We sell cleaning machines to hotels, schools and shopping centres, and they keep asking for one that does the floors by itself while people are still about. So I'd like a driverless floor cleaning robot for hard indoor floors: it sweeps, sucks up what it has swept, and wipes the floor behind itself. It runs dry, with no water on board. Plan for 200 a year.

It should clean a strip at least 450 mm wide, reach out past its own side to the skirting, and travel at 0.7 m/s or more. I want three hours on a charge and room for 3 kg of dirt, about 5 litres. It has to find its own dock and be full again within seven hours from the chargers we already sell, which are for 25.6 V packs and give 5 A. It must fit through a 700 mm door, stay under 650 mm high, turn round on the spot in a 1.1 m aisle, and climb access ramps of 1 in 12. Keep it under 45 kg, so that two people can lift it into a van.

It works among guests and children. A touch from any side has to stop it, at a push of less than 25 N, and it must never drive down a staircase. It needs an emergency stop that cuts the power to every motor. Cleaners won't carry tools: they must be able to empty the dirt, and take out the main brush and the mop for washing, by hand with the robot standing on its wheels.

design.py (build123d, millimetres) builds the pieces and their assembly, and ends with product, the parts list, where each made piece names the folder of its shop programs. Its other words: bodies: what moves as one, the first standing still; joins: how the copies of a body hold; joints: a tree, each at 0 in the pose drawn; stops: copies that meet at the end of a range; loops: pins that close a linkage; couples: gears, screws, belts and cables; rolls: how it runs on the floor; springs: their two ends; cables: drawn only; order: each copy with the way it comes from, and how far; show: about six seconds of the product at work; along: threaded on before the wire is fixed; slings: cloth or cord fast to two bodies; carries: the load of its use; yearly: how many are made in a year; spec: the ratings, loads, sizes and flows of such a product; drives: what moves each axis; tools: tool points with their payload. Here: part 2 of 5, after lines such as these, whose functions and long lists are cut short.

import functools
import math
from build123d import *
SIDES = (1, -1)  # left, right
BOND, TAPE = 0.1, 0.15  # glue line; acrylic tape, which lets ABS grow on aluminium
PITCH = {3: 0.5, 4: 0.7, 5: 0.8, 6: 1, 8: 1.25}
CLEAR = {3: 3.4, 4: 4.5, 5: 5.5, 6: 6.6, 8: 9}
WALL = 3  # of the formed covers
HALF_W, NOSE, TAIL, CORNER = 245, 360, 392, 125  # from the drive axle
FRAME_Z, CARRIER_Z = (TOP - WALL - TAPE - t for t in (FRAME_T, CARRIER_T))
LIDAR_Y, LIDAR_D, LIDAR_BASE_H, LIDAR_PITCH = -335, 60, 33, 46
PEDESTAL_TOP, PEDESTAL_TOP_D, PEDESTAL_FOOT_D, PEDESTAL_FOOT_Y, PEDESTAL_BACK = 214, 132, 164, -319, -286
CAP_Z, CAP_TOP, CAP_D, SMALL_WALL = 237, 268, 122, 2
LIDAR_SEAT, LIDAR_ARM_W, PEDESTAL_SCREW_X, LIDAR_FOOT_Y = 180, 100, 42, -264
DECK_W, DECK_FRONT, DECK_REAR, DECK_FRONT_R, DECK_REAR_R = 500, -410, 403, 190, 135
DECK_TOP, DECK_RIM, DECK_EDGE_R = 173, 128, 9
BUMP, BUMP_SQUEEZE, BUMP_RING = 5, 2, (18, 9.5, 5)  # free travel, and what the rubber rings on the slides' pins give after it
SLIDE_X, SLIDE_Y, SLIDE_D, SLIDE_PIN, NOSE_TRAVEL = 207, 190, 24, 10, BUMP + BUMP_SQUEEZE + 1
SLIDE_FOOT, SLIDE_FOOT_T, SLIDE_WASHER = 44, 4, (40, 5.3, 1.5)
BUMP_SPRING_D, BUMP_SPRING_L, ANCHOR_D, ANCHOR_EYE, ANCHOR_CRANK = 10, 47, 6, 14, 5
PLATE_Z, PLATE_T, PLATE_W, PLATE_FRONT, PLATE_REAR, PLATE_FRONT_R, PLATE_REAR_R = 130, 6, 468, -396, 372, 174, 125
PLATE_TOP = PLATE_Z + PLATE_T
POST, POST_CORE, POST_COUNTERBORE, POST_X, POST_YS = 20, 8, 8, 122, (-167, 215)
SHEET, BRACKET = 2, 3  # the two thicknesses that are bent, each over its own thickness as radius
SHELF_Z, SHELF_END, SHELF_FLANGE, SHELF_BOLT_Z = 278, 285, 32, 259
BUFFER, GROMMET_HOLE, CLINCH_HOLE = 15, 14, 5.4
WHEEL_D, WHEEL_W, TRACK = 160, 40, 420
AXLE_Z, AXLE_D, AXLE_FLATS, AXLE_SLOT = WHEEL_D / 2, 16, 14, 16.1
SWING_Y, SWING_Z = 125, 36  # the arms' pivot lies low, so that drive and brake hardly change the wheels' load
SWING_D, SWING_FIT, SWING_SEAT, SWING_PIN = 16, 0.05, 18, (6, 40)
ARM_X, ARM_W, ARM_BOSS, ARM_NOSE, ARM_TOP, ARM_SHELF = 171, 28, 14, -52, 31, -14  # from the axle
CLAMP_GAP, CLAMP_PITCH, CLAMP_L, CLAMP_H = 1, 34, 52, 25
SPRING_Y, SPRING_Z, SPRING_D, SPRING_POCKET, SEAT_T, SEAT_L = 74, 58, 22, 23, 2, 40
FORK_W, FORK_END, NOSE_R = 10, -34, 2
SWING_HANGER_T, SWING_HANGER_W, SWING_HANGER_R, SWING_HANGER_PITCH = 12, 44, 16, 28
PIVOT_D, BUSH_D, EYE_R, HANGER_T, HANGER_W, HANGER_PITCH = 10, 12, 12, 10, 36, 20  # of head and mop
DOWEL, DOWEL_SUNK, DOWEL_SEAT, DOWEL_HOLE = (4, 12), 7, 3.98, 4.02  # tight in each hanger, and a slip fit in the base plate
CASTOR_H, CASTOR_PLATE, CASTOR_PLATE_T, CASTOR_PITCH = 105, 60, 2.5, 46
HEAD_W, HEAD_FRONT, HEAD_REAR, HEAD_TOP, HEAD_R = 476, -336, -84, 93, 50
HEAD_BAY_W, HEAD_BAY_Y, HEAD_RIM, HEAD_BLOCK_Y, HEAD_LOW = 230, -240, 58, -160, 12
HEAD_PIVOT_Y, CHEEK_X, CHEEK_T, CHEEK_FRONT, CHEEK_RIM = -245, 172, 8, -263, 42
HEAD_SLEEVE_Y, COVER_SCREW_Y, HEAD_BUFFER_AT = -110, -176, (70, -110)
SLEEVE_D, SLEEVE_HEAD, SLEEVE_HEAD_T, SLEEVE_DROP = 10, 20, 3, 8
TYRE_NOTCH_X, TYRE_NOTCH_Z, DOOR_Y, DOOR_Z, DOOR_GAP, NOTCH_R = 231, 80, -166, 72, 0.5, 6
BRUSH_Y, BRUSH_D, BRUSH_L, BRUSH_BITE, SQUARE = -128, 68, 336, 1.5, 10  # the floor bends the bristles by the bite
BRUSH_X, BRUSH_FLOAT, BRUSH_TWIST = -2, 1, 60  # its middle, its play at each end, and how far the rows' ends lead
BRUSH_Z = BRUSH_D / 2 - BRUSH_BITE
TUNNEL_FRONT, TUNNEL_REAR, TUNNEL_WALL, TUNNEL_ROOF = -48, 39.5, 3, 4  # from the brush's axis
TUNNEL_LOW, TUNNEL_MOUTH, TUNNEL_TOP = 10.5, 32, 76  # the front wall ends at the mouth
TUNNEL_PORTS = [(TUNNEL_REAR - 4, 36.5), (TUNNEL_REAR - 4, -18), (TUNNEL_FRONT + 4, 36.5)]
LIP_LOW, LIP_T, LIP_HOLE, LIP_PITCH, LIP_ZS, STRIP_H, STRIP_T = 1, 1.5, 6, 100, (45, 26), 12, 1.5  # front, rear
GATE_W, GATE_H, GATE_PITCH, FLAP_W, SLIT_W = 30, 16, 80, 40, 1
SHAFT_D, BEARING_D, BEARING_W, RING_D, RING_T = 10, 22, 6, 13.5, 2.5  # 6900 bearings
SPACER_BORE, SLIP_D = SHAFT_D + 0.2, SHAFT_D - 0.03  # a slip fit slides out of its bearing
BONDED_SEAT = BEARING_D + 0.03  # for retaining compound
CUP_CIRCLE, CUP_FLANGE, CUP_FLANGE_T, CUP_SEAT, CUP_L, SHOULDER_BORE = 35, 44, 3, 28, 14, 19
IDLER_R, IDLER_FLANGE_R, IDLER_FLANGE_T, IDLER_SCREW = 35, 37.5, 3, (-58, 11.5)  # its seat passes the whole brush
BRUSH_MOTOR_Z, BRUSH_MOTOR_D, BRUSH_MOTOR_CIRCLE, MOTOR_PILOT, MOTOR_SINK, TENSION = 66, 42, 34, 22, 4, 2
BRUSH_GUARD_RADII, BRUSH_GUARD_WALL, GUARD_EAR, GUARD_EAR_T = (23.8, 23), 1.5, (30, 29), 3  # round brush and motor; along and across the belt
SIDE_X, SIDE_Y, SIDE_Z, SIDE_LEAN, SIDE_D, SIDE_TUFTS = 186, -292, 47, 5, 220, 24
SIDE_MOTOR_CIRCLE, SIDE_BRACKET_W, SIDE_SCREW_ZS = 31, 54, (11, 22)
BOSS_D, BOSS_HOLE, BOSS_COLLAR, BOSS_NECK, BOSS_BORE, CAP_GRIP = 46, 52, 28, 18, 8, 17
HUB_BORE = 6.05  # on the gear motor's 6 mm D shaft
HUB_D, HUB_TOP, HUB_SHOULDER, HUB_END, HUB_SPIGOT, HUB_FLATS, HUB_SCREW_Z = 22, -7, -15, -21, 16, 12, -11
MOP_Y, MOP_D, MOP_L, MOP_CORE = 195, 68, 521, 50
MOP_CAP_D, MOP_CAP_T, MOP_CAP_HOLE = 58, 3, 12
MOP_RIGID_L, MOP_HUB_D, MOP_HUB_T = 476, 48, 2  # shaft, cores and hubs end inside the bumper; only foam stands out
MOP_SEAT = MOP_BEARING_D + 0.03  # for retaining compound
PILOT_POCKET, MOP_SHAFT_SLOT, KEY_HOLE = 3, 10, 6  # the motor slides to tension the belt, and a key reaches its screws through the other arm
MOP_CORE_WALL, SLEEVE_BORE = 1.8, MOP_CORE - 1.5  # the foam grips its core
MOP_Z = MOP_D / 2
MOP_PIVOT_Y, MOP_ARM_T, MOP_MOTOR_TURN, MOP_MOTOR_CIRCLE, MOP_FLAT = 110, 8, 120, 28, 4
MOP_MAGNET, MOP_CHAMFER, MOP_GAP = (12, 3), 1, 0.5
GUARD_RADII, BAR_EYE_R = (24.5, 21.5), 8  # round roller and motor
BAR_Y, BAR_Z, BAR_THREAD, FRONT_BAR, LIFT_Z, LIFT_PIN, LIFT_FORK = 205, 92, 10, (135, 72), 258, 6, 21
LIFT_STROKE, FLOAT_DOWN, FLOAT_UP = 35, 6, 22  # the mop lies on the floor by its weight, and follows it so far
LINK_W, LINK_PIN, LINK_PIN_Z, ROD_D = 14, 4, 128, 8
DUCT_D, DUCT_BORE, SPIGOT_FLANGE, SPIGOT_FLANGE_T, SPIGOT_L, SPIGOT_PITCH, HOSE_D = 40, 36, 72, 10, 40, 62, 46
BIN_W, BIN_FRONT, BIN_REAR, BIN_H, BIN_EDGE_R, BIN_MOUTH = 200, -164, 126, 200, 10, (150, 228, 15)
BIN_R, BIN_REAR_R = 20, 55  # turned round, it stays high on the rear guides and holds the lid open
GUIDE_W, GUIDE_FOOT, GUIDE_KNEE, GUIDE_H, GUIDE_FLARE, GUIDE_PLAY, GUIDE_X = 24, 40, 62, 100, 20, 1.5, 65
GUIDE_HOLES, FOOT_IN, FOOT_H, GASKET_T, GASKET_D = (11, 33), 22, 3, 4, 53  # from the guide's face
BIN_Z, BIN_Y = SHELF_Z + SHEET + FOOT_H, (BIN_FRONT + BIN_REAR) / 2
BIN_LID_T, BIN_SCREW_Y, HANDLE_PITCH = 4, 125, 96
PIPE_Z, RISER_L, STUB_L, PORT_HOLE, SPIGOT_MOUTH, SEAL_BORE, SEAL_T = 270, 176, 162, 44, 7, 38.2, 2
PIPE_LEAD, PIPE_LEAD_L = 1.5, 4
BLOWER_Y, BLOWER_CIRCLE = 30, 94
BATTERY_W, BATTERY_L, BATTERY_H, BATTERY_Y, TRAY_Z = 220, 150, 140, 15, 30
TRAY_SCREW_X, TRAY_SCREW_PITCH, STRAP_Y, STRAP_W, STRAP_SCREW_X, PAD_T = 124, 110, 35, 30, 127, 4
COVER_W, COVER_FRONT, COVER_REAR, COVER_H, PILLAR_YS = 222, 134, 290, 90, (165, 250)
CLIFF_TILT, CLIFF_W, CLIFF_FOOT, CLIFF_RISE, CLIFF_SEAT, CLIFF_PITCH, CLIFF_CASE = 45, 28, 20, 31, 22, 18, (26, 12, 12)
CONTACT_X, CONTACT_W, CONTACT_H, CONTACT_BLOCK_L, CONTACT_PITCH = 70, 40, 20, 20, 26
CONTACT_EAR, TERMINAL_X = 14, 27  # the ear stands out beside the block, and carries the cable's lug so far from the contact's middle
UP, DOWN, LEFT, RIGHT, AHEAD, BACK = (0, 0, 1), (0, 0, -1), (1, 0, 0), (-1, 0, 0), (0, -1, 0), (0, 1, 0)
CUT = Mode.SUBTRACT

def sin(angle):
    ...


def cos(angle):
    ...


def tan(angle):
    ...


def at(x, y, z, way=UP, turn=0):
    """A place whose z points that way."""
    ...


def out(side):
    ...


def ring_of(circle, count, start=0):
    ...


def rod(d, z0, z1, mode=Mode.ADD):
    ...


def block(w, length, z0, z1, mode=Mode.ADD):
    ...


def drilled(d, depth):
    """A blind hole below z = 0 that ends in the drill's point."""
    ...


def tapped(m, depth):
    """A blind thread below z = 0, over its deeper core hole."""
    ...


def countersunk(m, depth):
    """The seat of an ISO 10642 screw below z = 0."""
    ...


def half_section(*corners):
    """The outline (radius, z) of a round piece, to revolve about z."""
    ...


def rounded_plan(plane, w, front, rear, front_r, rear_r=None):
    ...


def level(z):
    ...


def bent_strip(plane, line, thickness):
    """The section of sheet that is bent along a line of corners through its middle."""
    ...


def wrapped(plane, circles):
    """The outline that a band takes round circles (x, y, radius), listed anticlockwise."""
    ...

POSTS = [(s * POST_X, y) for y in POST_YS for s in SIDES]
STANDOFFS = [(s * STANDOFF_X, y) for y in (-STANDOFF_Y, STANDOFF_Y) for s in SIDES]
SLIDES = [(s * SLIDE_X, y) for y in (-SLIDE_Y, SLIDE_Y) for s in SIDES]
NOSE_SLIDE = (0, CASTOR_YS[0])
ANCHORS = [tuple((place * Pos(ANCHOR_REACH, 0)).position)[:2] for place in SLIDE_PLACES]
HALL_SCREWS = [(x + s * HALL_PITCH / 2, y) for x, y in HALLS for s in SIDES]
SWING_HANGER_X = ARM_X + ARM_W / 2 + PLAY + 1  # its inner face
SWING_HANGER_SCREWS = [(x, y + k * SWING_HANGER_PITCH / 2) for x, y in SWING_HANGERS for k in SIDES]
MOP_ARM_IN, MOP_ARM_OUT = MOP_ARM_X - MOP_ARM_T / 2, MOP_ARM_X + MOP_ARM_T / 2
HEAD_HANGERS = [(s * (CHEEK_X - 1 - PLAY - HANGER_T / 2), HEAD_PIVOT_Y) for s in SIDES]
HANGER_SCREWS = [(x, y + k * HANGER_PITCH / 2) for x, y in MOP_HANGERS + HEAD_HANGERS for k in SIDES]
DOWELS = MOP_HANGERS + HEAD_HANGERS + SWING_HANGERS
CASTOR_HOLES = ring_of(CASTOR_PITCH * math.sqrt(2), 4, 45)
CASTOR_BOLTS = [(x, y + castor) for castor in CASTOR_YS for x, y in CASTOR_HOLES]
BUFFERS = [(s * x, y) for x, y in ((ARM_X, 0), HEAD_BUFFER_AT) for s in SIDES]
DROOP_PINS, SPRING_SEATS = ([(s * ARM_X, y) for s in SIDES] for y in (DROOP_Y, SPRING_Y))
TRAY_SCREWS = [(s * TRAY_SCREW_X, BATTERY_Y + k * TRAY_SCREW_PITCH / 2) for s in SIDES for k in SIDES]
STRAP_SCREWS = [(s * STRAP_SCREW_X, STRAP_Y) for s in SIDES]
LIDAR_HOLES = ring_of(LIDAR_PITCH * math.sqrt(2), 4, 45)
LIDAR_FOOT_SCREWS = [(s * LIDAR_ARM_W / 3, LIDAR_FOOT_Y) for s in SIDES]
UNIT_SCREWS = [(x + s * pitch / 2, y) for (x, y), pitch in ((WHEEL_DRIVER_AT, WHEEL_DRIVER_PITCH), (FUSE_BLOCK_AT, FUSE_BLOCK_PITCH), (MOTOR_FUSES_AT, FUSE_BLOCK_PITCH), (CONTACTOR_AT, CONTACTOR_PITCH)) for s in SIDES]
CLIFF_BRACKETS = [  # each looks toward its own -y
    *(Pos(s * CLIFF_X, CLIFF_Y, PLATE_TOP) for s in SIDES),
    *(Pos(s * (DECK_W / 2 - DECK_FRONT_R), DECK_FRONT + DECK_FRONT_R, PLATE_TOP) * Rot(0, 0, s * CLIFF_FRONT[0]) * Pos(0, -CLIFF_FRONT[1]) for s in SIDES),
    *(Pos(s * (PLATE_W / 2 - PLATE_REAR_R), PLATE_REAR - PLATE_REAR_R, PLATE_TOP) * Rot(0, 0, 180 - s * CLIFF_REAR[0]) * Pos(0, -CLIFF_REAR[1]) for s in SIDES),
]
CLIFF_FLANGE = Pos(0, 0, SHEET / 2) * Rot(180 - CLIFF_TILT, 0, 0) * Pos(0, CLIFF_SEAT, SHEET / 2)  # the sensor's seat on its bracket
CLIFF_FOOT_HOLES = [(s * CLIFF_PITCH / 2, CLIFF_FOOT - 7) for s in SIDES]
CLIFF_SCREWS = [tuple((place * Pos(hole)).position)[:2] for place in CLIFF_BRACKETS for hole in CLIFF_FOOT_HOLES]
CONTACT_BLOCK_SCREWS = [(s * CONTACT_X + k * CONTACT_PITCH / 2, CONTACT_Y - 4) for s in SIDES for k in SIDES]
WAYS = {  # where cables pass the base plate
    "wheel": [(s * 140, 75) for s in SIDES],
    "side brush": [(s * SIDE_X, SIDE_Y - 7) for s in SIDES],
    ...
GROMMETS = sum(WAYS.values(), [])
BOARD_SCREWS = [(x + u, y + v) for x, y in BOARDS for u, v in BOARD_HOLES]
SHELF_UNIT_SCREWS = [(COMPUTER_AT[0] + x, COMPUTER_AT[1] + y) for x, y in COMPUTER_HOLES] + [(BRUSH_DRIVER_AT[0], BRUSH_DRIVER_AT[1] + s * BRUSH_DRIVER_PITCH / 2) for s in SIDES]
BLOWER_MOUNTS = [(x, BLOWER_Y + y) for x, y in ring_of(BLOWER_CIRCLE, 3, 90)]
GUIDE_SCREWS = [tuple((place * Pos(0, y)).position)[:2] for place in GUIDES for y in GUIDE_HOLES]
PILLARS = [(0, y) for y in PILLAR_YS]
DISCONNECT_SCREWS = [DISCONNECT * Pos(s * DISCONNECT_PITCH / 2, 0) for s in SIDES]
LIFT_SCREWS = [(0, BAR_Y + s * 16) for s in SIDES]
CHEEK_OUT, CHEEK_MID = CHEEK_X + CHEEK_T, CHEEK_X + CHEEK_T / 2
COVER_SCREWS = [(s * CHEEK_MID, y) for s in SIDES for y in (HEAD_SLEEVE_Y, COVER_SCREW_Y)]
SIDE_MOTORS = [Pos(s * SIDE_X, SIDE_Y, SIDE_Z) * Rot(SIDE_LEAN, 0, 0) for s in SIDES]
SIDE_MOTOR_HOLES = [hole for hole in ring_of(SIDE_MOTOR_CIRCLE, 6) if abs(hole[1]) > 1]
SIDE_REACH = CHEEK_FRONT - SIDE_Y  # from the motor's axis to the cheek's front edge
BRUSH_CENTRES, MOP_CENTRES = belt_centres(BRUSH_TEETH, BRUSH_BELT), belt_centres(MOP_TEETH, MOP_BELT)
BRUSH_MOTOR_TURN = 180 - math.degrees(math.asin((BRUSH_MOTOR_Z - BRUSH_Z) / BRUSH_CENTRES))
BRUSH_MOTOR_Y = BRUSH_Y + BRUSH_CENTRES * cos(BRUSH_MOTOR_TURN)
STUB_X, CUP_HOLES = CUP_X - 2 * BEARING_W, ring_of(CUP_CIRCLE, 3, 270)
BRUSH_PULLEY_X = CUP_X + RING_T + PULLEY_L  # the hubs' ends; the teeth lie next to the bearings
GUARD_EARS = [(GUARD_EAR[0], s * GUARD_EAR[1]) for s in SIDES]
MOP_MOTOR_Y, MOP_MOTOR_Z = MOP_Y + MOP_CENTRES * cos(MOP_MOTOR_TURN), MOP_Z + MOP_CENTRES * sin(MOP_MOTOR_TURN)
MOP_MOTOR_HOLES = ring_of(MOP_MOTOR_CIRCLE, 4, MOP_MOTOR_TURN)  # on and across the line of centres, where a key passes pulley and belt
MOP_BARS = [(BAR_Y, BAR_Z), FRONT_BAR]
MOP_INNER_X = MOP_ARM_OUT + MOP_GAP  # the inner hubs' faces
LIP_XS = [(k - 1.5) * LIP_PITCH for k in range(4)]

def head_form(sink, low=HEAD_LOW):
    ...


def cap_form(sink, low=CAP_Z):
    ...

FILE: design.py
def make_lidar_pedestal():
    """The cone round the lidar's base, and the wall behind its window on which the cap sits; two cheeks blend that wall into the tub."""

    def cone(sink, top):
        with BuildSketch(level(DECK_TOP + 1)) as foot:
            with Locations((0, PEDESTAL_FOOT_Y - LIDAR_Y)):
                Circle(PEDESTAL_FOOT_D / 2 - sink)
        with BuildSketch(level(top)) as crown:
            Circle(PEDESTAL_TOP_D / 2 - sink)
        return [foot.sketch, crown.sketch]

    with BuildPart() as pedestal:
        loft(cone(0, PEDESTAL_TOP))
        fillet(pedestal.edges().group_by(Axis.Z)[-1], 3)
        loft(cone(SMALL_WALL + 0.5, PEDESTAL_TOP - SMALL_WALL), mode=CUT)
        with BuildSketch(level(PEDESTAL_TOP)):
            Circle(CAP_D / 2 - SMALL_WALL - 0.5)
            Circle(CAP_D / 2 - 2 * SMALL_WALL - 0.5, mode=CUT)
            with Locations((0, -10)):
                Rectangle(CAP_D, CAP_D, align=(Align.CENTER, Align.MIN), mode=Mode.INTERSECT)
        extrude(amount=CAP_Z + 8 - PEDESTAL_TOP)
        with BuildSketch(level(PEDESTAL_TOP - SMALL_WALL)):
            for s in SIDES:
                add(wrapped(Plane.XY, [(s * (CAP_D / 2 - 3.75), -8, 1.1), (s * (CAP_D / 2 - 2.5), -NOSE - LIDAR_Y + 4, 2)]))
        extrude(amount=CAP_Z - 0.3 - PEDESTAL_TOP + SMALL_WALL)
        with GridLocations(2 * PEDESTAL_SCREW_X, 0, 2, 1):
            rod(8, LIDAR_SEAT, PEDESTAL_TOP - 1)
            rod(4, LIDAR_SEAT, LIDAR_SEAT + 6, CUT)  # heat-set inserts
        rod(LIDAR_D + 1, PEDESTAL_TOP - 5, PEDESTAL_TOP, CUT)
        with Locations((0, PEDESTAL_BACK - LIDAR_Y + 50)):
            block(2 * PEDESTAL_FOOT_D, 100, DECK_TOP, PEDESTAL_TOP - SMALL_WALL - 1, CUT)
    return pedestal.part


def make_lidar_cap():
    with BuildPart() as cap:
        add(cap_form(0))
        add(cap_form(SMALL_WALL, CAP_Z - 5), mode=CUT)
    return cap.part


def make_head_cover():
    with BuildPart() as cover:
        add(head_form(0))
        add(head_form(WALL, HEAD_LOW - 5), mode=CUT)
        with BuildSketch(level(HEAD_RIM)):  # only the two end blocks reach down
            with Locations((0, HEAD_BLOCK_Y)):
                Rectangle(DECK_W, DECK_W, align=(Align.CENTER, Align.MAX))
            Rectangle(2 * (CHEEK_OUT + 2), DECK_W)
        extrude(amount=-HEAD_RIM, mode=CUT)
        extrude(head_cover_holes(), 2 * WALL, both=True, mode=CUT)
        extrude(tyre_notches(), 2 * WALL, both=True, mode=CUT)
        extrude(door_notch(), 4 * WALL, both=True, mode=CUT)
    return cover.part


def tyre_notches():
    """In the cover's rear wall: the tyres swing forward as they drop."""
    with BuildSketch(Plane.XZ.offset(-HEAD_REAR)) as outline:
        with Locations(*[(s * (CHEEK_OUT + TYRE_NOTCH_X) / 2, TYRE_NOTCH_Z / 2) for s in SIDES]):
            RectangleRounded(TYRE_NOTCH_X - CHEEK_OUT, TYRE_NOTCH_Z, NOTCH_R)
    return outline.sketch


def door_notch(gap=0):
    """In the cover's right flank: the main brush comes out through it."""
    rear = HEAD_REAR + 3 * NOTCH_R
    with BuildSketch(Plane.YZ.offset(-HEAD_W / 2)) as outline:
        with Locations(((DOOR_Y + rear) / 2, DOOR_Z / 2)):
            RectangleRounded(rear - DOOR_Y - 2 * gap, DOOR_Z - 2 * gap, NOTCH_R - gap)
    return outline.sketch


def head_cover_holes():
    with BuildSketch(level(HEAD_TOP)) as holes:
        with Locations(*[(s * SIDE_X, SIDE_Y - (HEAD_TOP - SIDE_Z) * tan(SIDE_LEAN)) for s in SIDES]):
            Circle(BOSS_HOLE / 2)
        with Locations(*HEAD_HANGERS):
            RectangleRounded(HANGER_T + 5, HANGER_W + 5, 3.5)
        with Locations((0, BRUSH_Y)):
            Circle(DUCT_D / 2 + 1)
        with Locations(*COVER_SCREWS):
            Circle(CLEAR[4] / 2)
        with Locations((WAYS["brush"][0][0], BRUSH_MOTOR_Y)):
            Circle(8)
    return holes.sketch


# ================================================================ Frame


def make_base_plate():
    with BuildPart() as plate:
        extrude(rounded_plan(level(0), PLATE_W, PLATE_FRONT, PLATE_REAR, PLATE_FRONT_R, PLATE_REAR_R), PLATE_T)
        with BuildSketch():
            with GridLocations(2 * (TRACK / 2 + 20), 0, 2, 1):  # wheel bays
                RectangleRounded(WHEEL_W + 48, WHEEL_D - 10, 6)
            with Locations((0, BATTERY_Y)):
                RectangleRounded(BATTERY_W + 4, BATTERY_L + 4, 3)
            with Locations((0, BRUSH_Y)):
                Circle(HOSE_D / 2 + 14)
            with Locations((0, (MOP_MOTOR_Y + BAR_Y) / 2)):  # the mop's arms and actuator
                RectangleRounded(2 * MOP_ARM_OUT + 14, 84, 6)
            with Locations(*SLIDES):
                Circle(BUMP_RING[0] / 2 + BUMP)
            with Locations(NOSE_SLIDE):
                SlotCenterToCenter(2 * NOSE_TRAVEL, SLIDE_PIN + 0.4, rotation=90)
            with Locations(*[Pos(0, 0, -PLATE_TOP) * place * Pos(0, -CLIFF_SEAT - 25) for place in CLIFF_BRACKETS]):  # the cliff sensors' view
                RectangleRounded(CLIFF_W - 6, 50, 3)
            with Locations(*[(s * CHEEK_MID, HEAD_SLEEVE_Y - 2) for s in SIDES]):
                SlotCenterToCenter(12, SLEEVE_D + 1.5, rotation=90)
            with Locations(*GROMMETS):
                Circle(GROMMET_HOLE / 2)
            for m, places in ((5, HANGER_SCREWS + POSTS + SPRING_SEATS), (6, CASTOR_BOLTS + SWING_HANGER_SCREWS)):
                with Locations(*places):
                    Circle(CLEAR[m] / 2)
            with Locations(*DOWELS):
                Circle(DOWEL_HOLE / 2)
            with Locations(*CLIFF_SCREWS, *HALL_SCREWS):
                Circle(3 / 2)  # tapped M3
            with Locations(*STANDOFFS, *BUFFERS, *TRAY_SCREWS, *STRAP_SCREWS, *LIDAR_FOOT_SCREWS, *UNIT_SCREWS, *CONTACT_BLOCK_SCREWS, *ANCHORS):
                Circle(4 / 2)  # tapped M4
            with Locations(*DROOP_PINS):
                Circle(6 / 2)  # tapped M6
        extrude(amount=PLATE_T, mode=CUT)
    return plate.part


def post_section():
    """20 x 20 profile with four 6 mm T-slots."""
    slot = [(POST_CORE / 2, 2.8), (6.7, 5.5), (8.2, 5.5), (8.2, 3.1), (POST / 2 + 1, 3.1)]
    with BuildSketch() as section:
        RectangleRounded(POST, POST, 1.5)
        with PolarLocations(0, 4):
            Polygon(*[(x, -y) for x, y in slot], *slot[::-1], align=None, mode=CUT)
        Circle(2.1, mode=CUT)
    return section.sketch


def make_post():
    with BuildPart() as post:
        extrude(post_section(), FRAME_Z - PLATE_TOP)
        with Locations(at(0, 0, 0, DOWN), at(0, 0, FRAME_Z - PLATE_TOP)):
            rod(5, 0, -14, CUT)
        with Locations(at(0, 0, SHELF_BOLT_Z - PLATE_TOP, LEFT)):
            rod(CLEAR[4], -POST, POST, CUT)
            rod(POST_COUNTERBORE, POST_CORE / 2, POST, CUT)  # the bolt's head bears on the core
    return post.part


def make_shelf():
    half, middle = POST_X - POST / 2 - SHEET / 2, -SHEET / 2
    with BuildPart() as shelf:
        extrude(bent_strip(Plane.XZ, [(-half, -SHELF_FLANGE), (-half, middle), (half, middle), (half, -SHELF_FLANGE)], SHEET), SHELF_END, both=True)
        with BuildSketch():
            with Locations((0, BRUSH_Y), (0, BLOWER_Y)):
                Circle(PORT_HOLE / 2)
            with Locations(*BLOWER_MOUNTS, *SHELF_UNIT_SCREWS, *LIFT_SCREWS, *PILLARS, *[(s * SPIGOT_PITCH / 2, BRUSH_Y) for s in SIDES]):
                Circle(CLEAR[4] / 2)
            with Locations(*GUIDE_SCREWS):
                Circle(CLEAR[3] / 2)
            with Locations(*BOARD_SCREWS):
                Circle(4.2 / 2)  # clinch standoffs M3
        extrude(amount=-SHEET, mode=CUT)
        with Locations(*[at(0, y, SHELF_BOLT_Z - SHELF_Z, LEFT) for y in POST_YS]):
            rod(CLEAR[4], -POST_X, POST_X, CUT)
        with Locations(*[Pos(0, 0, -SHELF_Z) * place for place in DISCONNECT_SCREWS]):
            rod(CLEAR[4], 0, -SHEET, CUT)
    return shelf.part


def make_board_cover():
    """Roof and front wall over both boards: it keeps drips from the lid and dirt from the bin off them."""
    wall, roof = COVER_FRONT + SHEET / 2, COVER_H + SHEET / 2
    with BuildPart() as cover:
        extrude(bent_strip(Plane.YZ, [(wall, 0), (wall, roof), (COVER_REAR, roof)], SHEET), COVER_W / 2, both=True)
        with Locations(*PILLARS):
            rod(CLEAR[4], COVER_H, COVER_H + SHEET, CUT)
    return cover.part


def make_cliff_bracket():
    """Tilts its sensor outward, so that it sees the floor 170 mm away."""
    middle = SHEET / 2
    with BuildPart() as bracket:
        extrude(bent_strip(Plane.YZ, [(CLIFF_FOOT, middle), (0, middle), (-CLIFF_RISE * cos(CLIFF_TILT), middle + CLIFF_RISE * sin(CLIFF_TILT))], SHEET), CLIFF_W / 2, both=True)
        with Locations(*CLIFF_FOOT_HOLES):
            rod(CLEAR[3], 0, SHEET, CUT)
        with Locations(*[CLIFF_FLANGE * Pos(s * CLIFF_PITCH / 2, 0) for s in SIDES]):
            rod(CLEAR[3], 0, -SHEET, CUT)
    return bracket.part


def make_lidar_bracket():
    top, foot, web = LIDAR_SEAT - PLATE_TOP - BRACKET / 2, BRACKET / 2, PEDESTAL_BACK + 4
    with BuildPart() as bracket:
        extrude(bent_strip(Plane.YZ, [(LIDAR_Y - LIDAR_D / 2, top), (web, top), (web, foot), (LIDAR_FOOT_Y + 10, foot)], BRACKET), LIDAR_ARM_W / 2 - 4, both=True)
        with BuildSketch():
            with Locations(*[(x, LIDAR_Y + y) for x, y in LIDAR_HOLES], *[(s * PEDESTAL_SCREW_X, LIDAR_Y) for s in SIDES]):
                Circle(CLEAR[3] / 2)
            with Locations(*LIDAR_FOOT_SCREWS):
                Circle(CLEAR[4] / 2)
        extrude(amount=LIDAR_SEAT, mode=CUT)
    return bracket.part


def make_battery_tray():
    wall, top, end = BATTERY_W / 2 + 1 + SHEET / 2, PLATE_Z - TRAY_Z - SHEET / 2, BATTERY_L / 2 + 3 + SHEET / 2
    half = [(wall, SHEET / 2), (wall, top), (TRAY_SCREW_X + 6.5, top)]
    with BuildPart() as tray:
        extrude(bent_strip(Plane.XZ, [(-x, z) for x, z in half[::-1]] + half, SHEET), BATTERY_L / 2 - 3, both=True)
        extrude(bent_strip(Plane.YZ, [(-end, 25), (-end, SHEET / 2), (end, SHEET / 2), (end, 25)], SHEET), BATTERY_W / 4, both=True)  # lips
        with Locations(*[(x, y - BATTERY_Y) for x, y in TRAY_SCREWS]):
            rod(CLEAR[4], top - SHEET, top + SHEET, CUT)
    return tray.part


def make_battery_strap():
    wall, top = BATTERY_W / 2 + 3 + SHEET / 2, TRAY_Z + SHEET + BATTERY_H + 0.7 * PAD_T - PLATE_TOP + SHEET / 2
    half = [(wall, top), (wall, SHEET / 2), (STRAP_SCREW_X + 7, SHEET / 2)]
    with BuildPart() as strap:
        extrude(bent_strip(Plane.XZ, [(-x, z) for x, z in half[::-1]] + half, SHEET), STRAP_W / 2, both=True)
        with GridLocations(2 * STRAP_SCREW_X, 0, 2, 1):
            rod(CLEAR[4], 0, SHEET, CUT)
    return strap.part


def make_battery_pad():
    with BuildPart() as pad:
        with BuildSketch():
            RectangleRounded(BATTERY_W - 20, STRAP_W - 2, 3)
        extrude(amount=-PAD_T)
    return pad.part

def make_contact_block():
    with BuildPart() as piece:
        block(CONTACT_W, CONTACT_BLOCK_L, 0, -CONTACT_H)
        with Locations(*[(s * CONTACT_PITCH / 2, -4) for s in SIDES]):
            rod(CLEAR[4], 0, -CONTACT_H, CUT)
        with Locations(*[at(s * CONTACT_PITCH / 4, CONTACT_BLOCK_L / 2, -CONTACT_H / 2, BACK) for s in SIDES]):
            rod(CLEAR[3], 0, -CONTACT_BLOCK_L, CUT)  # the contact's bolts, which carry no current
    return piece.part


def make_charge_contact():
    """The cable's lug is clamped straight onto the back of its ear, with no plastic in the stack."""
    with BuildPart() as contact:
        with BuildSketch():
            with Locations((CONTACT_EAR / 2, 0)):
                RectangleRounded(CONTACT_W + CONTACT_EAR, CONTACT_H - 4, 3)
        extrude(amount=BRACKET)
        with Locations(*[(s * CONTACT_PITCH / 4, 0, BRACKET) for s in SIDES]):
            countersunk(3, BRACKET)
        with Locations((TERMINAL_X, 0, BRACKET)):
            countersunk(4, BRACKET)
    return contact.part


# ================================================================ Bumper

SLIDE_H = DECK_TOP - WALL - PLATE_TOP


def make_bumper_slide():
    """Carries the deck on the base plate. At the corners its pin carries a rubber ring, and floats in a wide hole; at the nose it runs in a slot."""
    r, pin, foot, low = SLIDE_D / 2, SLIDE_PIN / 2, SLIDE_FOOT / 2, -PLATE_T - 0.3
    with BuildPart() as slide:
        revolve(half_section((0, low), (pin - 0.4, low), (pin, low + 0.4), (pin, 0), (foot - 0.5, 0), (foot, 0.5), (foot, SLIDE_FOOT_T), (r, SLIDE_FOOT_T), (r, SLIDE_H - 0.5), (r - 0.5, SLIDE_H), (0, SLIDE_H)))
        with Locations(at(0, 0, low, DOWN), at(0, 0, SLIDE_H)):
            tapped(5, 14)
        with Locations(at(r, 0, ANCHOR_EYE, LEFT)):
            tapped(4, 7)
    return slide.part


def coil(d, wire, length):
    with BuildPart() as spring:
        rod(d, 0, length)
        rod(d - 2 * wire, 0, length, CUT)
    return spring.part


BUMP_SPRING_WIRE, WHEEL_SPRING_WIRE, WHEEL_SPRING_L = 1.5, 2.8, PLATE_Z - SEAT_T - SPRING_Z
BUMP_SPRING, WHEEL_SPRING = (17, 41), (16, 112)  # active coils, free length


def make_bumper_spring():
    """Four of them pull against each other, and centre the deck."""
    return coil(BUMP_SPRING_D, BUMP_SPRING_WIRE, BUMP_SPRING_L)


# ================================================================ Running gear


HANGER, SWING_HANGER = (EYE_R, HANGER_W, PLATE_Z - AXLE_Z), (SWING_HANGER_R, SWING_HANGER_W, PLATE_Z - SWING_Z)  # eye, width, height
HANGER_KNEE = 8


def hanger_outline(eye, w, high, stock=0):
    knee = high - HANGER_KNEE
    with BuildSketch(Plane.YZ) as outline:
        add(wrapped(Plane.XY, [(0, 0, eye), *((s * (w / 2 - HANGER_KNEE), knee, HANGER_KNEE) for s in SIDES)]))
        with Locations((0, knee)):
            Rectangle(w, HANGER_KNEE + stock, align=(Align.CENTER, Align.MIN))
    return outline.sketch


def hanger(sizes, thickness, bore, pitch, m, thread_l):
    """About its pivot. Its top is milled square, and a dowel between the two screws places it under the base plate."""
    high = sizes[-1]
    with BuildPart() as piece:
        extrude(hanger_outline(*sizes), thickness / 2, both=True)
        with Locations(at(0, 0, 0, LEFT)):
            rod(bore, -thickness, thickness, CUT)
        with Locations(*[(0, s * pitch / 2, high) for s in SIDES]):
            tapped(m, thread_l)
        with Locations((0, 0, high)):
            drilled(DOWEL[0] - 0.2, DOWEL_SUNK + 2)
            rod(DOWEL_SEAT, 0, -DOWEL_SUNK - 1, CUT)
    return piece.part


def make_hanger():
    return hanger(HANGER, HANGER_T, PIVOT_D, HANGER_PITCH, 5, 12)


def make_swing_hanger():
    return hanger(SWING_HANGER, SWING_HANGER_T, SWING_SEAT, SWING_HANGER_PITCH, 6, 16)


SWING_SHAFT_END = SWING_HANGER_X + SWING_HANGER_T


def make_swing_shaft():
    """Both swing arms are pinned to it: they rise and drop together, and the body does not roll over its two castors."""
    with BuildPart() as shaft:
        rod(SWING_D - SWING_FIT, -SWING_SHAFT_END, SWING_SHAFT_END)
        with Locations(*[at(0, 0, s * ARM_X, BACK) for s in SIDES]):
            rod(SWING_PIN[0], -SWING_D, SWING_D, CUT)
    return shaft.part


SWING_DROP = AXLE_Z - SWING_Z


def swing_arm_outline():
    knee, under, heel, tail = CLAMP_L / 2 + 8, CLAMP_GAP / 2, -SWING_DROP - ARM_BOSS, SWING_Y + ARM_BOSS
    corners = {  # with their radii
        (ARM_NOSE, ARM_TOP): NOSE_R, (ARM_NOSE, under): NOSE_R, (knee, under): 9, (knee + 20, ARM_SHELF - 22): 15, (SWING_Y - 20, heel): 15,
        (tail, heel): ARM_BOSS, (tail, ARM_SHELF): 8, (knee + 23, ARM_SHELF): 9, (knee, ARM_TOP): 6,
    }
    with BuildSketch(Plane.YZ) as outline:
        with BuildLine():
            FilletPolyline(*corners, radius=list(corners.values()), close=True)
        make_face()
    return outline.sketch


def fork_outline():
    with BuildSketch() as outline:
        with Locations((0, ARM_NOSE)):
            SlotCenterToCenter(2 * (FORK_END - ARM_NOSE), FORK_W, rotation=90)
    return outline.sketch


def make_swing_arm():
    """About the axle, whose upper flat lies in its groove; the forked nose lands on the droop pin's pad."""
    with BuildPart() as arm:
        extrude(swing_arm_outline(), ARM_W / 2, both=True)
        block(2 * ARM_W, AXLE_SLOT, 0, AXLE_FLATS / 2, CUT)
        with Locations(at(0, SWING_Y, -SWING_DROP, LEFT)):
            rod(SWING_D, -ARM_W, ARM_W, CUT)
        with Locations((0, SWING_Y)):
            rod(SWING_PIN[0], ARM_SHELF, -SWING_DROP - ARM_BOSS, CUT)
        with Locations((0, SPRING_Y)):
            rod(SPRING_POCKET, SPRING_Z - AXLE_Z, ARM_TOP, CUT)
        with GridLocations(0, CLAMP_PITCH, 1, 2):
            rod(8, 0, ARM_TOP, CUT)
        extrude(fork_outline(), ARM_TOP, mode=CUT)
    return arm.part


def make_axle_cap():
    with BuildPart() as cap:
        block(ARM_W, CLAMP_L, -CLAMP_GAP / 2, -CLAMP_H)
        block(2 * ARM_W, AXLE_SLOT, 0, -AXLE_FLATS / 2, CUT)
        with GridLocations(0, CLAMP_PITCH, 1, 2):
            rod(CLEAR[8], 0, -CLAMP_H, CUT)
    return cap.part


def make_wheel_spring():
    return coil(SPRING_D, WHEEL_SPRING_WIRE, WHEEL_SPRING_L)


def make_spring_seat():
    """Its long, tapered spigot keeps the spring from buckling."""
    r, spigot = SPRING_D / 2 + 1, SPRING_D / 2 - WHEEL_SPRING_WIRE - 0.5
    with BuildPart() as seat:
        revolve(half_section((0, 0), (r, 0), (r, SEAT_T), (spigot, SEAT_T), (spigot - 2, SEAT_L - 1), (spigot - 3, SEAT_L), (0, SEAT_L)))
        with Locations(at(0, 0, 0, DOWN)):
            tapped(5, 12)
    return seat.part


SLEEVE_L = PLATE_TOP + SLEEVE_DROP - HEAD_TOP


def make_stop_sleeve():
    """The sweeping head rides on its brush; the sleeve catches it on the base plate once the brush has dropped 6 mm."""
    r, head, bore = SLEEVE_D / 2, SLEEVE_HEAD / 2, CLEAR[4] / 2
    with BuildPart() as sleeve:
        revolve(half_section((bore, 0), (r - 0.3, 0), (r, 0.3), (r, SLEEVE_L), (head, SLEEVE_L), (head, SLEEVE_L + SLEEVE_HEAD_T), (bore, SLEEVE_L + SLEEVE_HEAD_T)))
    return sleeve.part


def make_castor_riser():
    with BuildPart() as riser:
        block(CASTOR_PLATE, CASTOR_PLATE, 0, PLATE_Z - CASTOR_H)
        with Locations(*CASTOR_HOLES):
            rod(CLEAR[6], 0, PLATE_Z - CASTOR_H, CUT)
        rod(SLIDE_PIN + 2 * NOSE_TRAVEL, 0, PLATE_Z - CASTOR_H, CUT)  # clears the nose slide's pin
    return riser.part


# ================================================================ Sweeping head, inside


def tunnel_section():
    """Extruded channel about the brush's axis, with three screw ports. Ahead of the brush it leaves a way up for the dirt."""
    top, low, mouth, roof = (z - BRUSH_Z for z in (TUNNEL_TOP, TUNNEL_LOW, TUNNEL_MOUTH, TUNNEL_TOP - TUNNEL_ROOF))
    front, rear = TUNNEL_FRONT + TUNNEL_WALL, TUNNEL_REAR - TUNNEL_WALL
    with BuildSketch(Plane.YZ) as section:
        Polygon((rear, low), (TUNNEL_REAR, low), (TUNNEL_REAR, top), (TUNNEL_FRONT, top), (TUNNEL_FRONT, mouth), (front, mouth), (front, roof), (rear, roof), align=None)
        with Locations(*TUNNEL_PORTS):
            Circle(3.9)
            Circle(3.3 / 2, mode=CUT)
    return section.sketch


LIP_WALLS = list(zip((TUNNEL_FRONT, TUNNEL_REAR), LIP_ZS, (AHEAD, BACK)))


def make_tunnel():
    with BuildPart() as tunnel:
        extrude(tunnel_section(), CHEEK_X, both=True)
        with Locations(*[at(s * CHEEK_X, y, z, out(s)) for s in SIDES for y, z in TUNNEL_PORTS]):
            rod(4, 0, -12, CUT)
        with Locations((0, 0, TUNNEL_TOP - BRUSH_Z)):
            rod(DUCT_BORE, 0, -TUNNEL_ROOF, CUT)
            with GridLocations(SPIGOT_PITCH, 0, 2, 1):
                rod(CLEAR[4], 0, -TUNNEL_ROOF, CUT)
        with Locations(*[at(x, y, z - BRUSH_Z, way) for y, z, way in LIP_WALLS for x in LIP_XS]):
            rod(3, 0, -TUNNEL_WALL, CUT)
    return tunnel.part


def motor_pocket():
    """In the drive cheek's inner face: it brings the motor's bearing close to the belt."""
    with BuildSketch(Plane.YZ.offset(-CHEEK_T / 2)) as outline:
        with Locations((BRUSH_MOTOR_Y - BRUSH_Y, BRUSH_MOTOR_Z - BRUSH_Z)):
            SlotCenterToCenter(TENSION, BRUSH_MOTOR_D + 1)
    return outline.sketch


def cheek(drive):
    """A side plate of the head, about the brush's axis and its own middle plane."""
    to_local = Pos(-SIDE_X, -BRUSH_Y, -BRUSH_Z) * SIDE_MOTORS[0]
    top, rim, low = HEAD_TOP - WALL - BRUSH_Z, CHEEK_RIM - BRUSH_Z, TUNNEL_LOW - BRUSH_Z
    front = lambda z: (to_local.position.Y + SIDE_REACH / cos(SIDE_LEAN) - (z - to_local.position.Z) * tan(SIDE_LEAN), z)
    with BuildPart() as plate:
        with BuildSketch(Plane.YZ) as outline:
            Polygon((TUNNEL_REAR, low), (TUNNEL_REAR, top), front(top), front(rim), (TUNNEL_FRONT - 15, rim), (TUNNEL_FRONT, rim - 15), (TUNNEL_FRONT, low), align=None)
            fillet(outline.vertices(), 2)
            with Locations((HEAD_PIVOT_Y - BRUSH_Y, AXLE_Z - BRUSH_Z)):
                Circle(BUSH_D / 2, mode=CUT)
            with Locations(*TUNNEL_PORTS):
                Circle(CLEAR[4] / 2, mode=CUT)
            if drive:
                Circle(CUP_SEAT / 2, mode=CUT)
                with Locations(*ring_of(CUP_CIRCLE, 3, 90), *[Rot(0, 0, BRUSH_MOTOR_TURN) * Pos(ear) for ear in GUARD_EARS]):
                    Circle(3 / 2, mode=CUT)
                with Locations((BRUSH_MOTOR_Y - BRUSH_Y, BRUSH_MOTOR_Z - BRUSH_Z)):  # oversize, to tension the belt
                    SlotCenterToCenter(TENSION, MOTOR_PILOT + 0.4, mode=CUT)
                    with Locations(*ring_of(BRUSH_MOTOR_CIRCLE, 4, 45)):
                        Circle((3 + TENSION) / 2, mode=CUT)
            else:  # the idler block's seat, and its thumb screw
                Circle(IDLER_R + 0.25, mode=CUT)
                with Locations(IDLER_SCREW):
                    Circle(4 / 2, mode=CUT)
        extrude(amount=CHEEK_T / 2, both=True)
        with Locations(*[(0, y - BRUSH_Y, top) for y in (HEAD_SLEEVE_Y, COVER_SCREW_Y)]):
            tapped(4, 12)
        with Locations(*[to_local * at(0, SIDE_REACH, z, AHEAD) for z in SIDE_SCREW_ZS]):
            tapped(4, 10)
        if drive:
            extrude(motor_pocket(), MOTOR_SINK, mode=CUT)
    return plate.part


def make_drive_cheek():
    return cheek(drive=True)


def make_idle_cheek():
    return cheek(drive=False)


def make_idler_block():
    """The brush's door: a plug with the far bearing, and the right end block of the cover. One thumb screw frees it, and the brush follows."""
    inner = at(-CHEEK_X, BRUSH_Y, BRUSH_Z, RIGHT)
    with BuildPart() as skin:
        extrude(door_notch(DOOR_GAP), HEAD_W / 2 - TYRE_NOTCH_X - DOOR_GAP, both=True)
        add(head_form(0), mode=Mode.INTERSECT)
        add(head_form(WALL, HEAD_LOW - 5), mode=CUT)
        with Locations((0, HEAD_BLOCK_Y - 10)):
            block(DECK_W, 20, 0, HEAD_RIM, CUT)
    with BuildPart() as idler:
        with Locations(inner):
            rod(BEARING_D + 4, 0, HEAD_W / 2)
        add(head_form(WALL / 2), mode=Mode.INTERSECT)
        with Locations(inner):
            rod(2 * IDLER_R, 0, CHEEK_T)
        with BuildSketch(Plane.YZ.offset(-CHEEK_OUT)):
            with Locations((BRUSH_Y, BRUSH_Z)):
                add(wrapped(Plane.XY, [(0, 0, IDLER_R - 10), (*IDLER_SCREW, 7)]))
                Circle(IDLER_FLANGE_R)
            for (y, z), d in ((IDLER_SCREW, CLEAR[4]), (TUNNEL_PORTS[1], 8)):
                with Locations((BRUSH_Y + y, BRUSH_Z + z)):
                    Circle(d / 2, mode=CUT)
        extrude(amount=-IDLER_FLANGE_T)
        block(DECK_W, DECK_W, -10, TUNNEL_LOW, CUT)
        with Locations(inner):
            rod(BONDED_SEAT, 0, BEARING_W, CUT)
            rod(SHOULDER_BORE, 0, HEAD_W / 2 - CHEEK_X - 2 * WALL, CUT)
        add(skin.part)
    return idler.part


def make_bearing_cup():
    """Its body passes through the drive cheek; z = 0 at the flange's outer face."""
    bore, lip, body, flange = BONDED_SEAT / 2, SHOULDER_BORE / 2, (CUP_SEAT - 0.05) / 2, CUP_FLANGE / 2
    with BuildPart() as cup:
        revolve(half_section((bore + 0.4, 0), (flange, 0), (flange, CUP_FLANGE_T), (body, CUP_FLANGE_T), (body, CUP_L - 0.5), (body - 0.5, CUP_L), (lip, CUP_L), (lip, 2 * BEARING_W), (bore, 2 * BEARING_W), (bore, 0.4)))
        with Locations(*[at(x, y, 0, DOWN) for x, y in CUP_HOLES]):
            countersunk(3, CUP_FLANGE_T)
    return cup.part


STUB_SQUARE_L, STUB_FLAT_L, STUB_COLLAR = 12, 10, 13.8
BEARING_GRIP = 0.01  # m5; collar and pulley hold the rings endways
STUB_END = BRUSH_PULLEY_X - STUB_X


def make_drive_stub():
    """z = 0 at its first bearing; the square drives the brush, the flat takes the pulley's set screw."""
    r, collar, square = SHAFT_D / 2, STUB_COLLAR / 2, BRUSH_X + BRUSH_L / 2 + BRUSH_FLOAT - STUB_X
    tip, seat = square - STUB_SQUARE_L, r + BEARING_GRIP / 2
    with BuildPart() as stub:
        revolve(half_section((0, tip), (collar - 2.4, tip), (collar, tip + 2.4), (collar, 0), (seat, 0), (seat, 2 * BEARING_W), (r, 2 * BEARING_W + 1), (r, STUB_END - 0.5), (r - 0.5, STUB_END), (0, STUB_END)))
        with PolarLocations(SQUARE, 4):
            block(SQUARE, 2 * SQUARE, tip, square, CUT)
        with Locations((MOP_FLAT + r, 0)):
            block(SHAFT_D, SHAFT_D, STUB_END - STUB_FLAT_L, STUB_END, CUT)
    return stub.part


def make_brush_guard():
    """Shuts in the brush's belt and both pulleys; on the drive cheek's face, with the brush at the origin."""
    band = lambda sink: wrapped(Plane.XY, [(0, 0, BRUSH_GUARD_RADII[0] - sink), (BRUSH_CENTRES, 0, BRUSH_GUARD_RADII[1] - sink)])
    depth = BRUSH_PULLEY_X + 2.5 - CHEEK_OUT
    with BuildPart() as guard:
        extrude(band(0), depth + BRUSH_GUARD_WALL)
        with BuildSketch():
            with Locations((GUARD_EAR[0], 0)):
                SlotCenterToCenter(2 * GUARD_EAR[1], 10, rotation=90)
            with Locations(*GUARD_EARS):
                Circle(CLEAR[3] / 2, mode=CUT)
        extrude(amount=GUARD_EAR_T)
        extrude(band(BRUSH_GUARD_WALL), depth, mode=CUT)
    return guard.part


def make_spacer_ring():
    with BuildPart() as piece:
        rod(RING_D, 0, RING_T)
        rod(SPACER_BORE, 0, RING_T, CUT)
    return piece.part


def lip_outline(screw_z):
    """About its row of screws; it ends just above the floor."""
    with BuildSketch() as outline:
        with Locations((0, LIP_HOLE)):
            Rectangle(2 * CHEEK_X - 1, screw_z + LIP_HOLE - LIP_LOW, align=(Align.CENTER, Align.MAX))
        with Locations(*[(x, 0) for x in LIP_XS]):
            Circle(CLEAR[3] / 2, mode=CUT)
    return outline.sketch


def make_front_lip():
    """Slit into flaps that fold back for bottle caps; three gates let in light litter."""
    floor = -LIP_ZS[0]
    with BuildPart() as lip:
        with BuildSketch():
            add(lip_outline(LIP_ZS[0]))
            with Locations(*[(k * GATE_PITCH, floor) for k in (-1, 0, 1)]):
                RectangleRounded(GATE_W, 2 * GATE_H, 4, mode=CUT)
            with Locations(*[((k - 3.5) * FLAP_W, floor) for k in range(8)]):
                SlotOverall(2 * (TUNNEL_MOUTH + 2), SLIT_W, rotation=90, mode=CUT)
        extrude(amount=LIP_T)
    return lip.part


def make_lip():
    with BuildPart() as lip:
        extrude(lip_outline(LIP_ZS[1]), LIP_T)
    return lip.part


def make_lip_strip():
    with BuildPart() as strip:
        with BuildSketch():
            RectangleRounded(2 * CHEEK_X - 4, STRIP_H, 2)
            with Locations(*[(x, 0) for x in LIP_XS]):
                Circle(CLEAR[3] / 2, mode=CUT)
        extrude(amount=STRIP_T)
    return strip.part


def make_side_bracket():
    """About the gear motor's face; it has holes for either cheek."""
    back, under = SIDE_REACH - BRACKET / 2, -BRACKET / 2
    with BuildPart() as bracket:
        extrude(bent_strip(Plane.YZ, [(-22, under), (back, under), (back, SIDE_SCREW_ZS[-1] + 6)], BRACKET), SIDE_BRACKET_W / 2, both=True)
        rod(12.5, 0, -BRACKET, CUT)
        with Locations(*SIDE_MOTOR_HOLES):
            rod(CLEAR[3], 0, -BRACKET, CUT)
        with Locations(*[at(s * (SIDE_X - CHEEK_MID), SIDE_REACH, z, BACK) for s in SIDES for z in SIDE_SCREW_ZS]):
            rod(CLEAR[4], 0, -BRACKET, CUT)
    return bracket.part


def make_brush_hub():
    r, spigot = HUB_D / 2, HUB_SPIGOT / 2
    with BuildPart() as hub:
        revolve(half_section((HUB_BORE / 2, HUB_TOP), (r - 0.5, HUB_TOP), (r, HUB_TOP - 0.5), (r, HUB_SHOULDER), (spigot, HUB_SHOULDER), (spigot, HUB_END + 0.5), (spigot - 0.5, HUB_END), (HUB_BORE / 2, HUB_END)))
        with GridLocations(2 * HUB_FLATS, 0, 2, 1):
            block(HUB_FLATS, HUB_D, HUB_SHOULDER, HUB_END, CUT)
        with Locations(at(0, 0, HUB_SCREW_Z, BACK)):
            rod(4, 0, r, CUT)
    return hub.part


SIDE_GEAR_L, SIDE_MOTOR_L, SIDE_CAN_D = 24, 55, 34.5


def make_motor_cap():
    """The white boss on each arm: bonded over the motor's end, with a collar and a neck for its lead."""
    r, neck, can, top = BOSS_D / 2, BOSS_NECK / 2, SIDE_CAN_D / 2 + BOND, SIDE_MOTOR_L + 4
    low, bore, collar = SIDE_MOTOR_L - CAP_GRIP, BOSS_BORE / 2, BOSS_COLLAR / 2
    with BuildPart() as cap:
        revolve(half_section((can, low + 0.5), (can + 0.5, low), (r, low), (r, top - 2), (r - 2, top), (collar, top), (collar, top + 4), (neck, top + 7), (neck, top + 12), (neck - 1, top + 13), (bore, top + 13), (bore, SIDE_MOTOR_L), (can, SIDE_MOTOR_L)))
    return cap.part


# ================================================================ Mop, inside


# Two rollers push onto the ends of one shaft, which two arms carry and drive at its middle.
# The shaft slides in its bearings, and its pulley places it between them: with the pivot and the bars' screws out, arm, guard and belt come off.
# The robot's whole traction, 180 N, on the end of a core puts 1370 N on a bearing that is rated at 1960 N, and 460 MPa into the shaft.


def tension_slot(width, offset=(0, 0)):
    """In the motor arm's outer face, along the belt's line of centres."""
    with BuildSketch(Plane.YZ.offset(-MOP_ARM_T / 2)) as outline:
        with Locations((MOP_MOTOR_Y + offset[0], MOP_MOTOR_Z + offset[1])):
            SlotCenterToCenter(TENSION, width, rotation=MOP_MOTOR_TURN)
    return outline.sketch


PILOT_SLOT = MOTOR_PILOT + 0.1


def mop_arm(motor):
    """In the robot's y and z, about its own middle plane."""
    key_holes = [] if motor else [(MOP_MOTOR_Y + y, MOP_MOTOR_Z + z) for y, z in MOP_MOTOR_HOLES]
    with BuildPart() as arm:
        extrude(wrapped(Plane.YZ, [(MOP_PIVOT_Y, AXLE_Z, EYE_R), (MOP_Y, MOP_Z, GUARD_RADII[0]), (BAR_Y, BAR_Z, BAR_EYE_R), (MOP_MOTOR_Y, MOP_MOTOR_Z, GUARD_RADII[1])]), MOP_ARM_T / 2, both=True)
        for places, d in (([(MOP_PIVOT_Y, AXLE_Z)], BUSH_D), ([(MOP_Y, MOP_Z)], MOP_SEAT), (MOP_BARS, CLEAR[5]), (key_holes, KEY_HOLE)):
            for y, z in places:
                with Locations(at(0, y, z, LEFT)):
                    rod(d, -MOP_ARM_T, MOP_ARM_T, CUT)
        if motor:
            extrude(tension_slot(PILOT_SLOT), PILOT_POCKET, mode=CUT)
            extrude(tension_slot(MOP_SHAFT_SLOT), MOP_ARM_T, mode=CUT)
            for hole in MOP_MOTOR_HOLES:
                extrude(tension_slot(CLEAR[3], hole), MOP_ARM_T, mode=CUT)
    return arm.part


def make_mop_arm():
    return mop_arm(motor=False)


def make_mop_motor_arm():
    return mop_arm(motor=True)


def make_belt_guard():
    """Closes the room between the mop's arms round the belt; the bars pass through it, and its fork centres the lift link."""
    roller, motor = (MOP_Y, MOP_Z), (MOP_MOTOR_Y, MOP_MOTOR_Z)
    with BuildPart() as guard:
        extrude(wrapped(Plane.YZ, [(*roller, GUARD_RADII[0]), (BAR_Y, BAR_Z, BAR_EYE_R), (*motor, GUARD_RADII[1]), (*FRONT_BAR, BAR_EYE_R)]), MOP_ARM_IN - 0.1, both=True)
        extrude(wrapped(Plane.YZ, [(*roller, GUARD_RADII[0] - SMALL_WALL), (*motor, GUARD_RADII[1] - SMALL_WALL)]), MOP_ARM_IN, both=True, mode=CUT)
        with Locations(*[at(0, y, z, LEFT) for y, z in MOP_BARS]):
            rod(SHAFT_D + 0.4, -MOP_ARM_IN, MOP_ARM_IN, CUT)
        with Locations((0, BAR_Y)):
            block(LINK_W + 0.6, 2 * BAR_EYE_R + 4, BAR_Z - BAR_EYE_R - 2, PLATE_Z, CUT)
    return guard.part


def make_mop_bar():
    with BuildPart() as bar:
        rod(SHAFT_D, -MOP_ARM_IN, MOP_ARM_IN)
        rod(5 - PITCH[5], -MOP_ARM_IN, MOP_ARM_IN, CUT)
        for side in SIDES:
            rod(5, side * MOP_ARM_IN, side * (MOP_ARM_IN - BAR_THREAD), CUT)
    return bar.part


def make_lift_link():
    """About the mop's bar. The actuator's rod slides in it, and lifts it once its pin reaches the slot's upper end."""
    pin, slot = LINK_PIN_Z - BAR_Z, LINK_PIN + 0.5
    with BuildPart() as link:
        with Locations(at(0, 0, 0, LEFT)):
            rod(2 * BAR_EYE_R, -LINK_W / 2, LINK_W / 2)
        block(LINK_W, 2 * BAR_EYE_R, 0, pin + FLOAT_DOWN + 7)
        rod(ROD_D + 0.6, BAR_EYE_R, pin + FLOAT_DOWN + 7, CUT)
        with BuildSketch(Plane.YZ):
            Circle(SHAFT_D / 2 + 0.15)
            with Locations((0, pin + (FLOAT_DOWN - FLOAT_UP) / 2)):
                SlotOverall(FLOAT_DOWN + FLOAT_UP + LINK_PIN, slot, rotation=90)
        extrude(amount=LINK_W, both=True, mode=CUT)
    return link.part


MOP_SHAFT_END = MOP_RIGID_L / 2 - MOP_MAGNET[1]


def make_mop_shaft():
    """Its flat drives the rollers; the magnet in each roller's end holds it on, and a hand pulls it off."""
    r, end = SLIP_D / 2, MOP_SHAFT_END
    with BuildPart() as shaft:
        revolve(half_section((0, -end), (r - MOP_CHAMFER, -end), (r, MOP_CHAMFER - end), (r, end - MOP_CHAMFER), (r - MOP_CHAMFER, end), (0, end)))
        with Locations((MOP_FLAT + SHAFT_D / 2, 0)):
            block(SHAFT_D, SHAFT_D, -MOP_L, MOP_L, CUT)
    return shaft.part


MOP_HUB_L = 14


def magnet_seat():
    with BuildPart() as seat:
        rod(MOP_MAGNET[0] + BOND, 0, -MOP_MAGNET[1])
    return seat.part


def make_mop_hub():
    """At both ends of each core: a flange at z = 0, a ribbed cup that is cemented into the core, a D bore, and a seat for the magnet."""
    cup, boss = MOP_CORE / 2 - MOP_CORE_WALL - BOND / 2, SHAFT_D / 2 + 2.4
    with BuildPart() as hub:
        with BuildSketch():
            Circle(MOP_HUB_D / 2)
        extrude(amount=-MOP_HUB_T, taper=1)
        with BuildSketch(level(-MOP_HUB_T)):
            Circle(cup)
            Circle(cup - 1.6, mode=CUT)
            Circle(boss)
            with PolarLocations((cup + boss - 1.6) / 2, 6):
                Rectangle(cup - boss, 1.5)
        extrude(amount=MOP_HUB_T - MOP_HUB_L, taper=1)
        fillet([edge for edge in hub.edges().filter_by_position(Axis.Z, -MOP_HUB_T, -MOP_HUB_T) if edge.length < math.pi * (MOP_HUB_D - 1)], 0.5)
        with BuildSketch():
            Circle(SHAFT_D / 2 + 0.05)
            with Locations((MOP_FLAT + 0.05 + SHAFT_D / 2, 0)):
                Rectangle(SHAFT_D, SHAFT_D, mode=CUT)
        extrude(amount=-MOP_HUB_L, taper=-0.6, mode=CUT)
        add(magnet_seat(), mode=CUT)
    return hub.part


SLEEVE_X = MOP_INNER_X + MOP_HUB_T
MOP_SLEEVE_L, MOP_CORE_L = MOP_L / 2 - MOP_CAP_T - SLEEVE_X, MOP_RIGID_L / 2 - MOP_HUB_T - SLEEVE_X


def make_mop_core():
    """Pipe that backs the foam; it ends short of the hubs' fillets."""
    with BuildPart() as core:
        rod(MOP_CORE, 0.5, MOP_CORE_L - 0.5)
        rod(MOP_CORE - 2 * MOP_CORE_WALL, 0, MOP_CORE_L, CUT)
    return core.part


def make_mop_cap():
    """The grey foam end of each roller; it closes the sleeve's hollow tip, which folds aside on a door frame."""
    with BuildPart() as cap:
        rod(MOP_CAP_D, 0, MOP_CAP_T)
        rod(MOP_CAP_HOLE, 0, MOP_CAP_T, CUT)
    return cap.part


def lift_channel():
    """25 x 25 x 2 channel."""
    size = LIFT_FORK + 2 * SHEET
    with BuildSketch(Plane.XZ) as section:
        with Locations((0, -size)):
            Rectangle(size, size, align=(Align.CENTER, Align.MIN))
            Rectangle(LIFT_FORK, size - SHEET, align=(Align.CENTER, Align.MIN), mode=CUT)
    return section.sketch


def make_lift_bracket():
    """Under the shelf; z = 0 at its top."""
    low = LIFT_Z - (SHELF_Z - SHEET)
    with BuildPart() as bracket:
        extrude(lift_channel(), 24, both=True)
        with Locations(*[(x, y - BAR_Y) for x, y in LIFT_SCREWS]):
            rod(CLINCH_HOLE, 0, -SHEET, CUT)
        with Locations(at(0, 0, low, LEFT)):
            rod(LIFT_PIN + 0.2, -LIFT_FORK, LIFT_FORK, CUT)
    return bracket.part


# ================================================================ Dirt path


def make_spigot():
    """A hose's end, on the tunnel and under the shelf; the bin's pipe enters its mouth."""
    r, bore, flange = DUCT_D / 2, DUCT_BORE / 2, SPIGOT_FLANGE / 2
    with BuildPart() as spigot:
        revolve(half_section((r + 0.5 + PIPE_LEAD, 0), (flange, 0), (flange, SPIGOT_FLANGE_T), (r, SPIGOT_FLANGE_T), (r, SPIGOT_L - 2), (r - 0.7, SPIGOT_L), (bore, SPIGOT_L), (bore, SPIGOT_MOUTH), (r + 0.5, SPIGOT_MOUTH), (r + 0.5, PIPE_LEAD)))
        with GridLocations(SPIGOT_PITCH, 0, 2, 1):
            rod(4, 0, SPIGOT_FLANGE_T, CUT)
    return spigot.part


def bin_form(sink):
    with BuildPart() as form:
        extrude(rounded_plan(level(sink), BIN_W - 2 * sink, BIN_FRONT + sink, BIN_REAR - sink, BIN_R - sink, BIN_REAR_R - sink), BIN_H - 2 * sink)
        fillet(form.edges().group_by(Axis.Z)[0] + form.edges().group_by(Axis.Z)[-1], BIN_EDGE_R - sink)
    return form.part


BIN_SCREWS = [(0, BIN_Y + s * BIN_SCREW_Y) for s in SIDES]


def bin_openings():
    with BuildSketch(level(BIN_H)) as top:
        with Locations((0, BIN_Y)):
            RectangleRounded(*BIN_MOUTH)
        with Locations(*BIN_SCREWS):
            Circle(3)  # rivet nuts M4
    with BuildSketch() as floor:
        with Locations((0, BRUSH_Y), (0, BLOWER_Y)):
            Circle(DUCT_D / 2 + BOND)
    return top.sketch, floor.sketch


def make_bin():
    with BuildPart() as dirt_bin:
        add(bin_form(0))
        add(bin_form(WALL), mode=CUT)
        extrude(bin_openings()[0], -2 * WALL, mode=CUT)
        extrude(bin_openings()[1], 2 * WALL, mode=CUT)
    return dirt_bin.part

def make_bin_guide():
    """Six of them catch the bin 15 mm off its place and lead its pipes into their ports; z = 0 on the shelf, y = 0 at its face."""
    middle = SHEET / 2
    with BuildPart() as guide:
        extrude(bent_strip(Plane.YZ, [(GUIDE_FOOT, middle), (-middle, middle), (-middle, GUIDE_KNEE), (-middle - (GUIDE_H - GUIDE_KNEE) * tan(GUIDE_FLARE), GUIDE_H)], SHEET), GUIDE_W / 2, both=True)
        with Locations(*[(0, y) for y in GUIDE_HOLES]):
            rod(3, 0, SHEET, CUT)
    return guide.part


def pipe(length):
    r, bore = DUCT_D / 2, DUCT_BORE / 2
    with BuildPart() as piece:
        revolve(half_section((bore, 0), (r - PIPE_LEAD, 0), (r, PIPE_LEAD_L), (r, length), (bore, length)))
    return piece.part


def bin_lid_outline(inset):
    return rounded_plan(Plane.XY, BIN_W - 20 - 2 * inset, BIN_FRONT + 8 + inset - BIN_Y, BIN_REAR - 8 - inset - BIN_Y, BIN_R, BIN_REAR_R - 9 - inset)


def make_riser_pipe():
    return pipe(RISER_L)


def make_filter_pipe():
    return pipe(STUB_L)


def make_bin_lid():
    with BuildPart() as lid:
        with BuildSketch():
            add(bin_lid_outline(0))
            with GridLocations(0, 2 * BIN_SCREW_Y, 1, 2):
                Circle(CLEAR[4] / 2, mode=CUT)
            with GridLocations(0, HANDLE_PITCH, 1, 2):
                Circle(CLEAR[4] / 2, mode=CUT)
        extrude(amount=BIN_LID_T)
    return lid.part
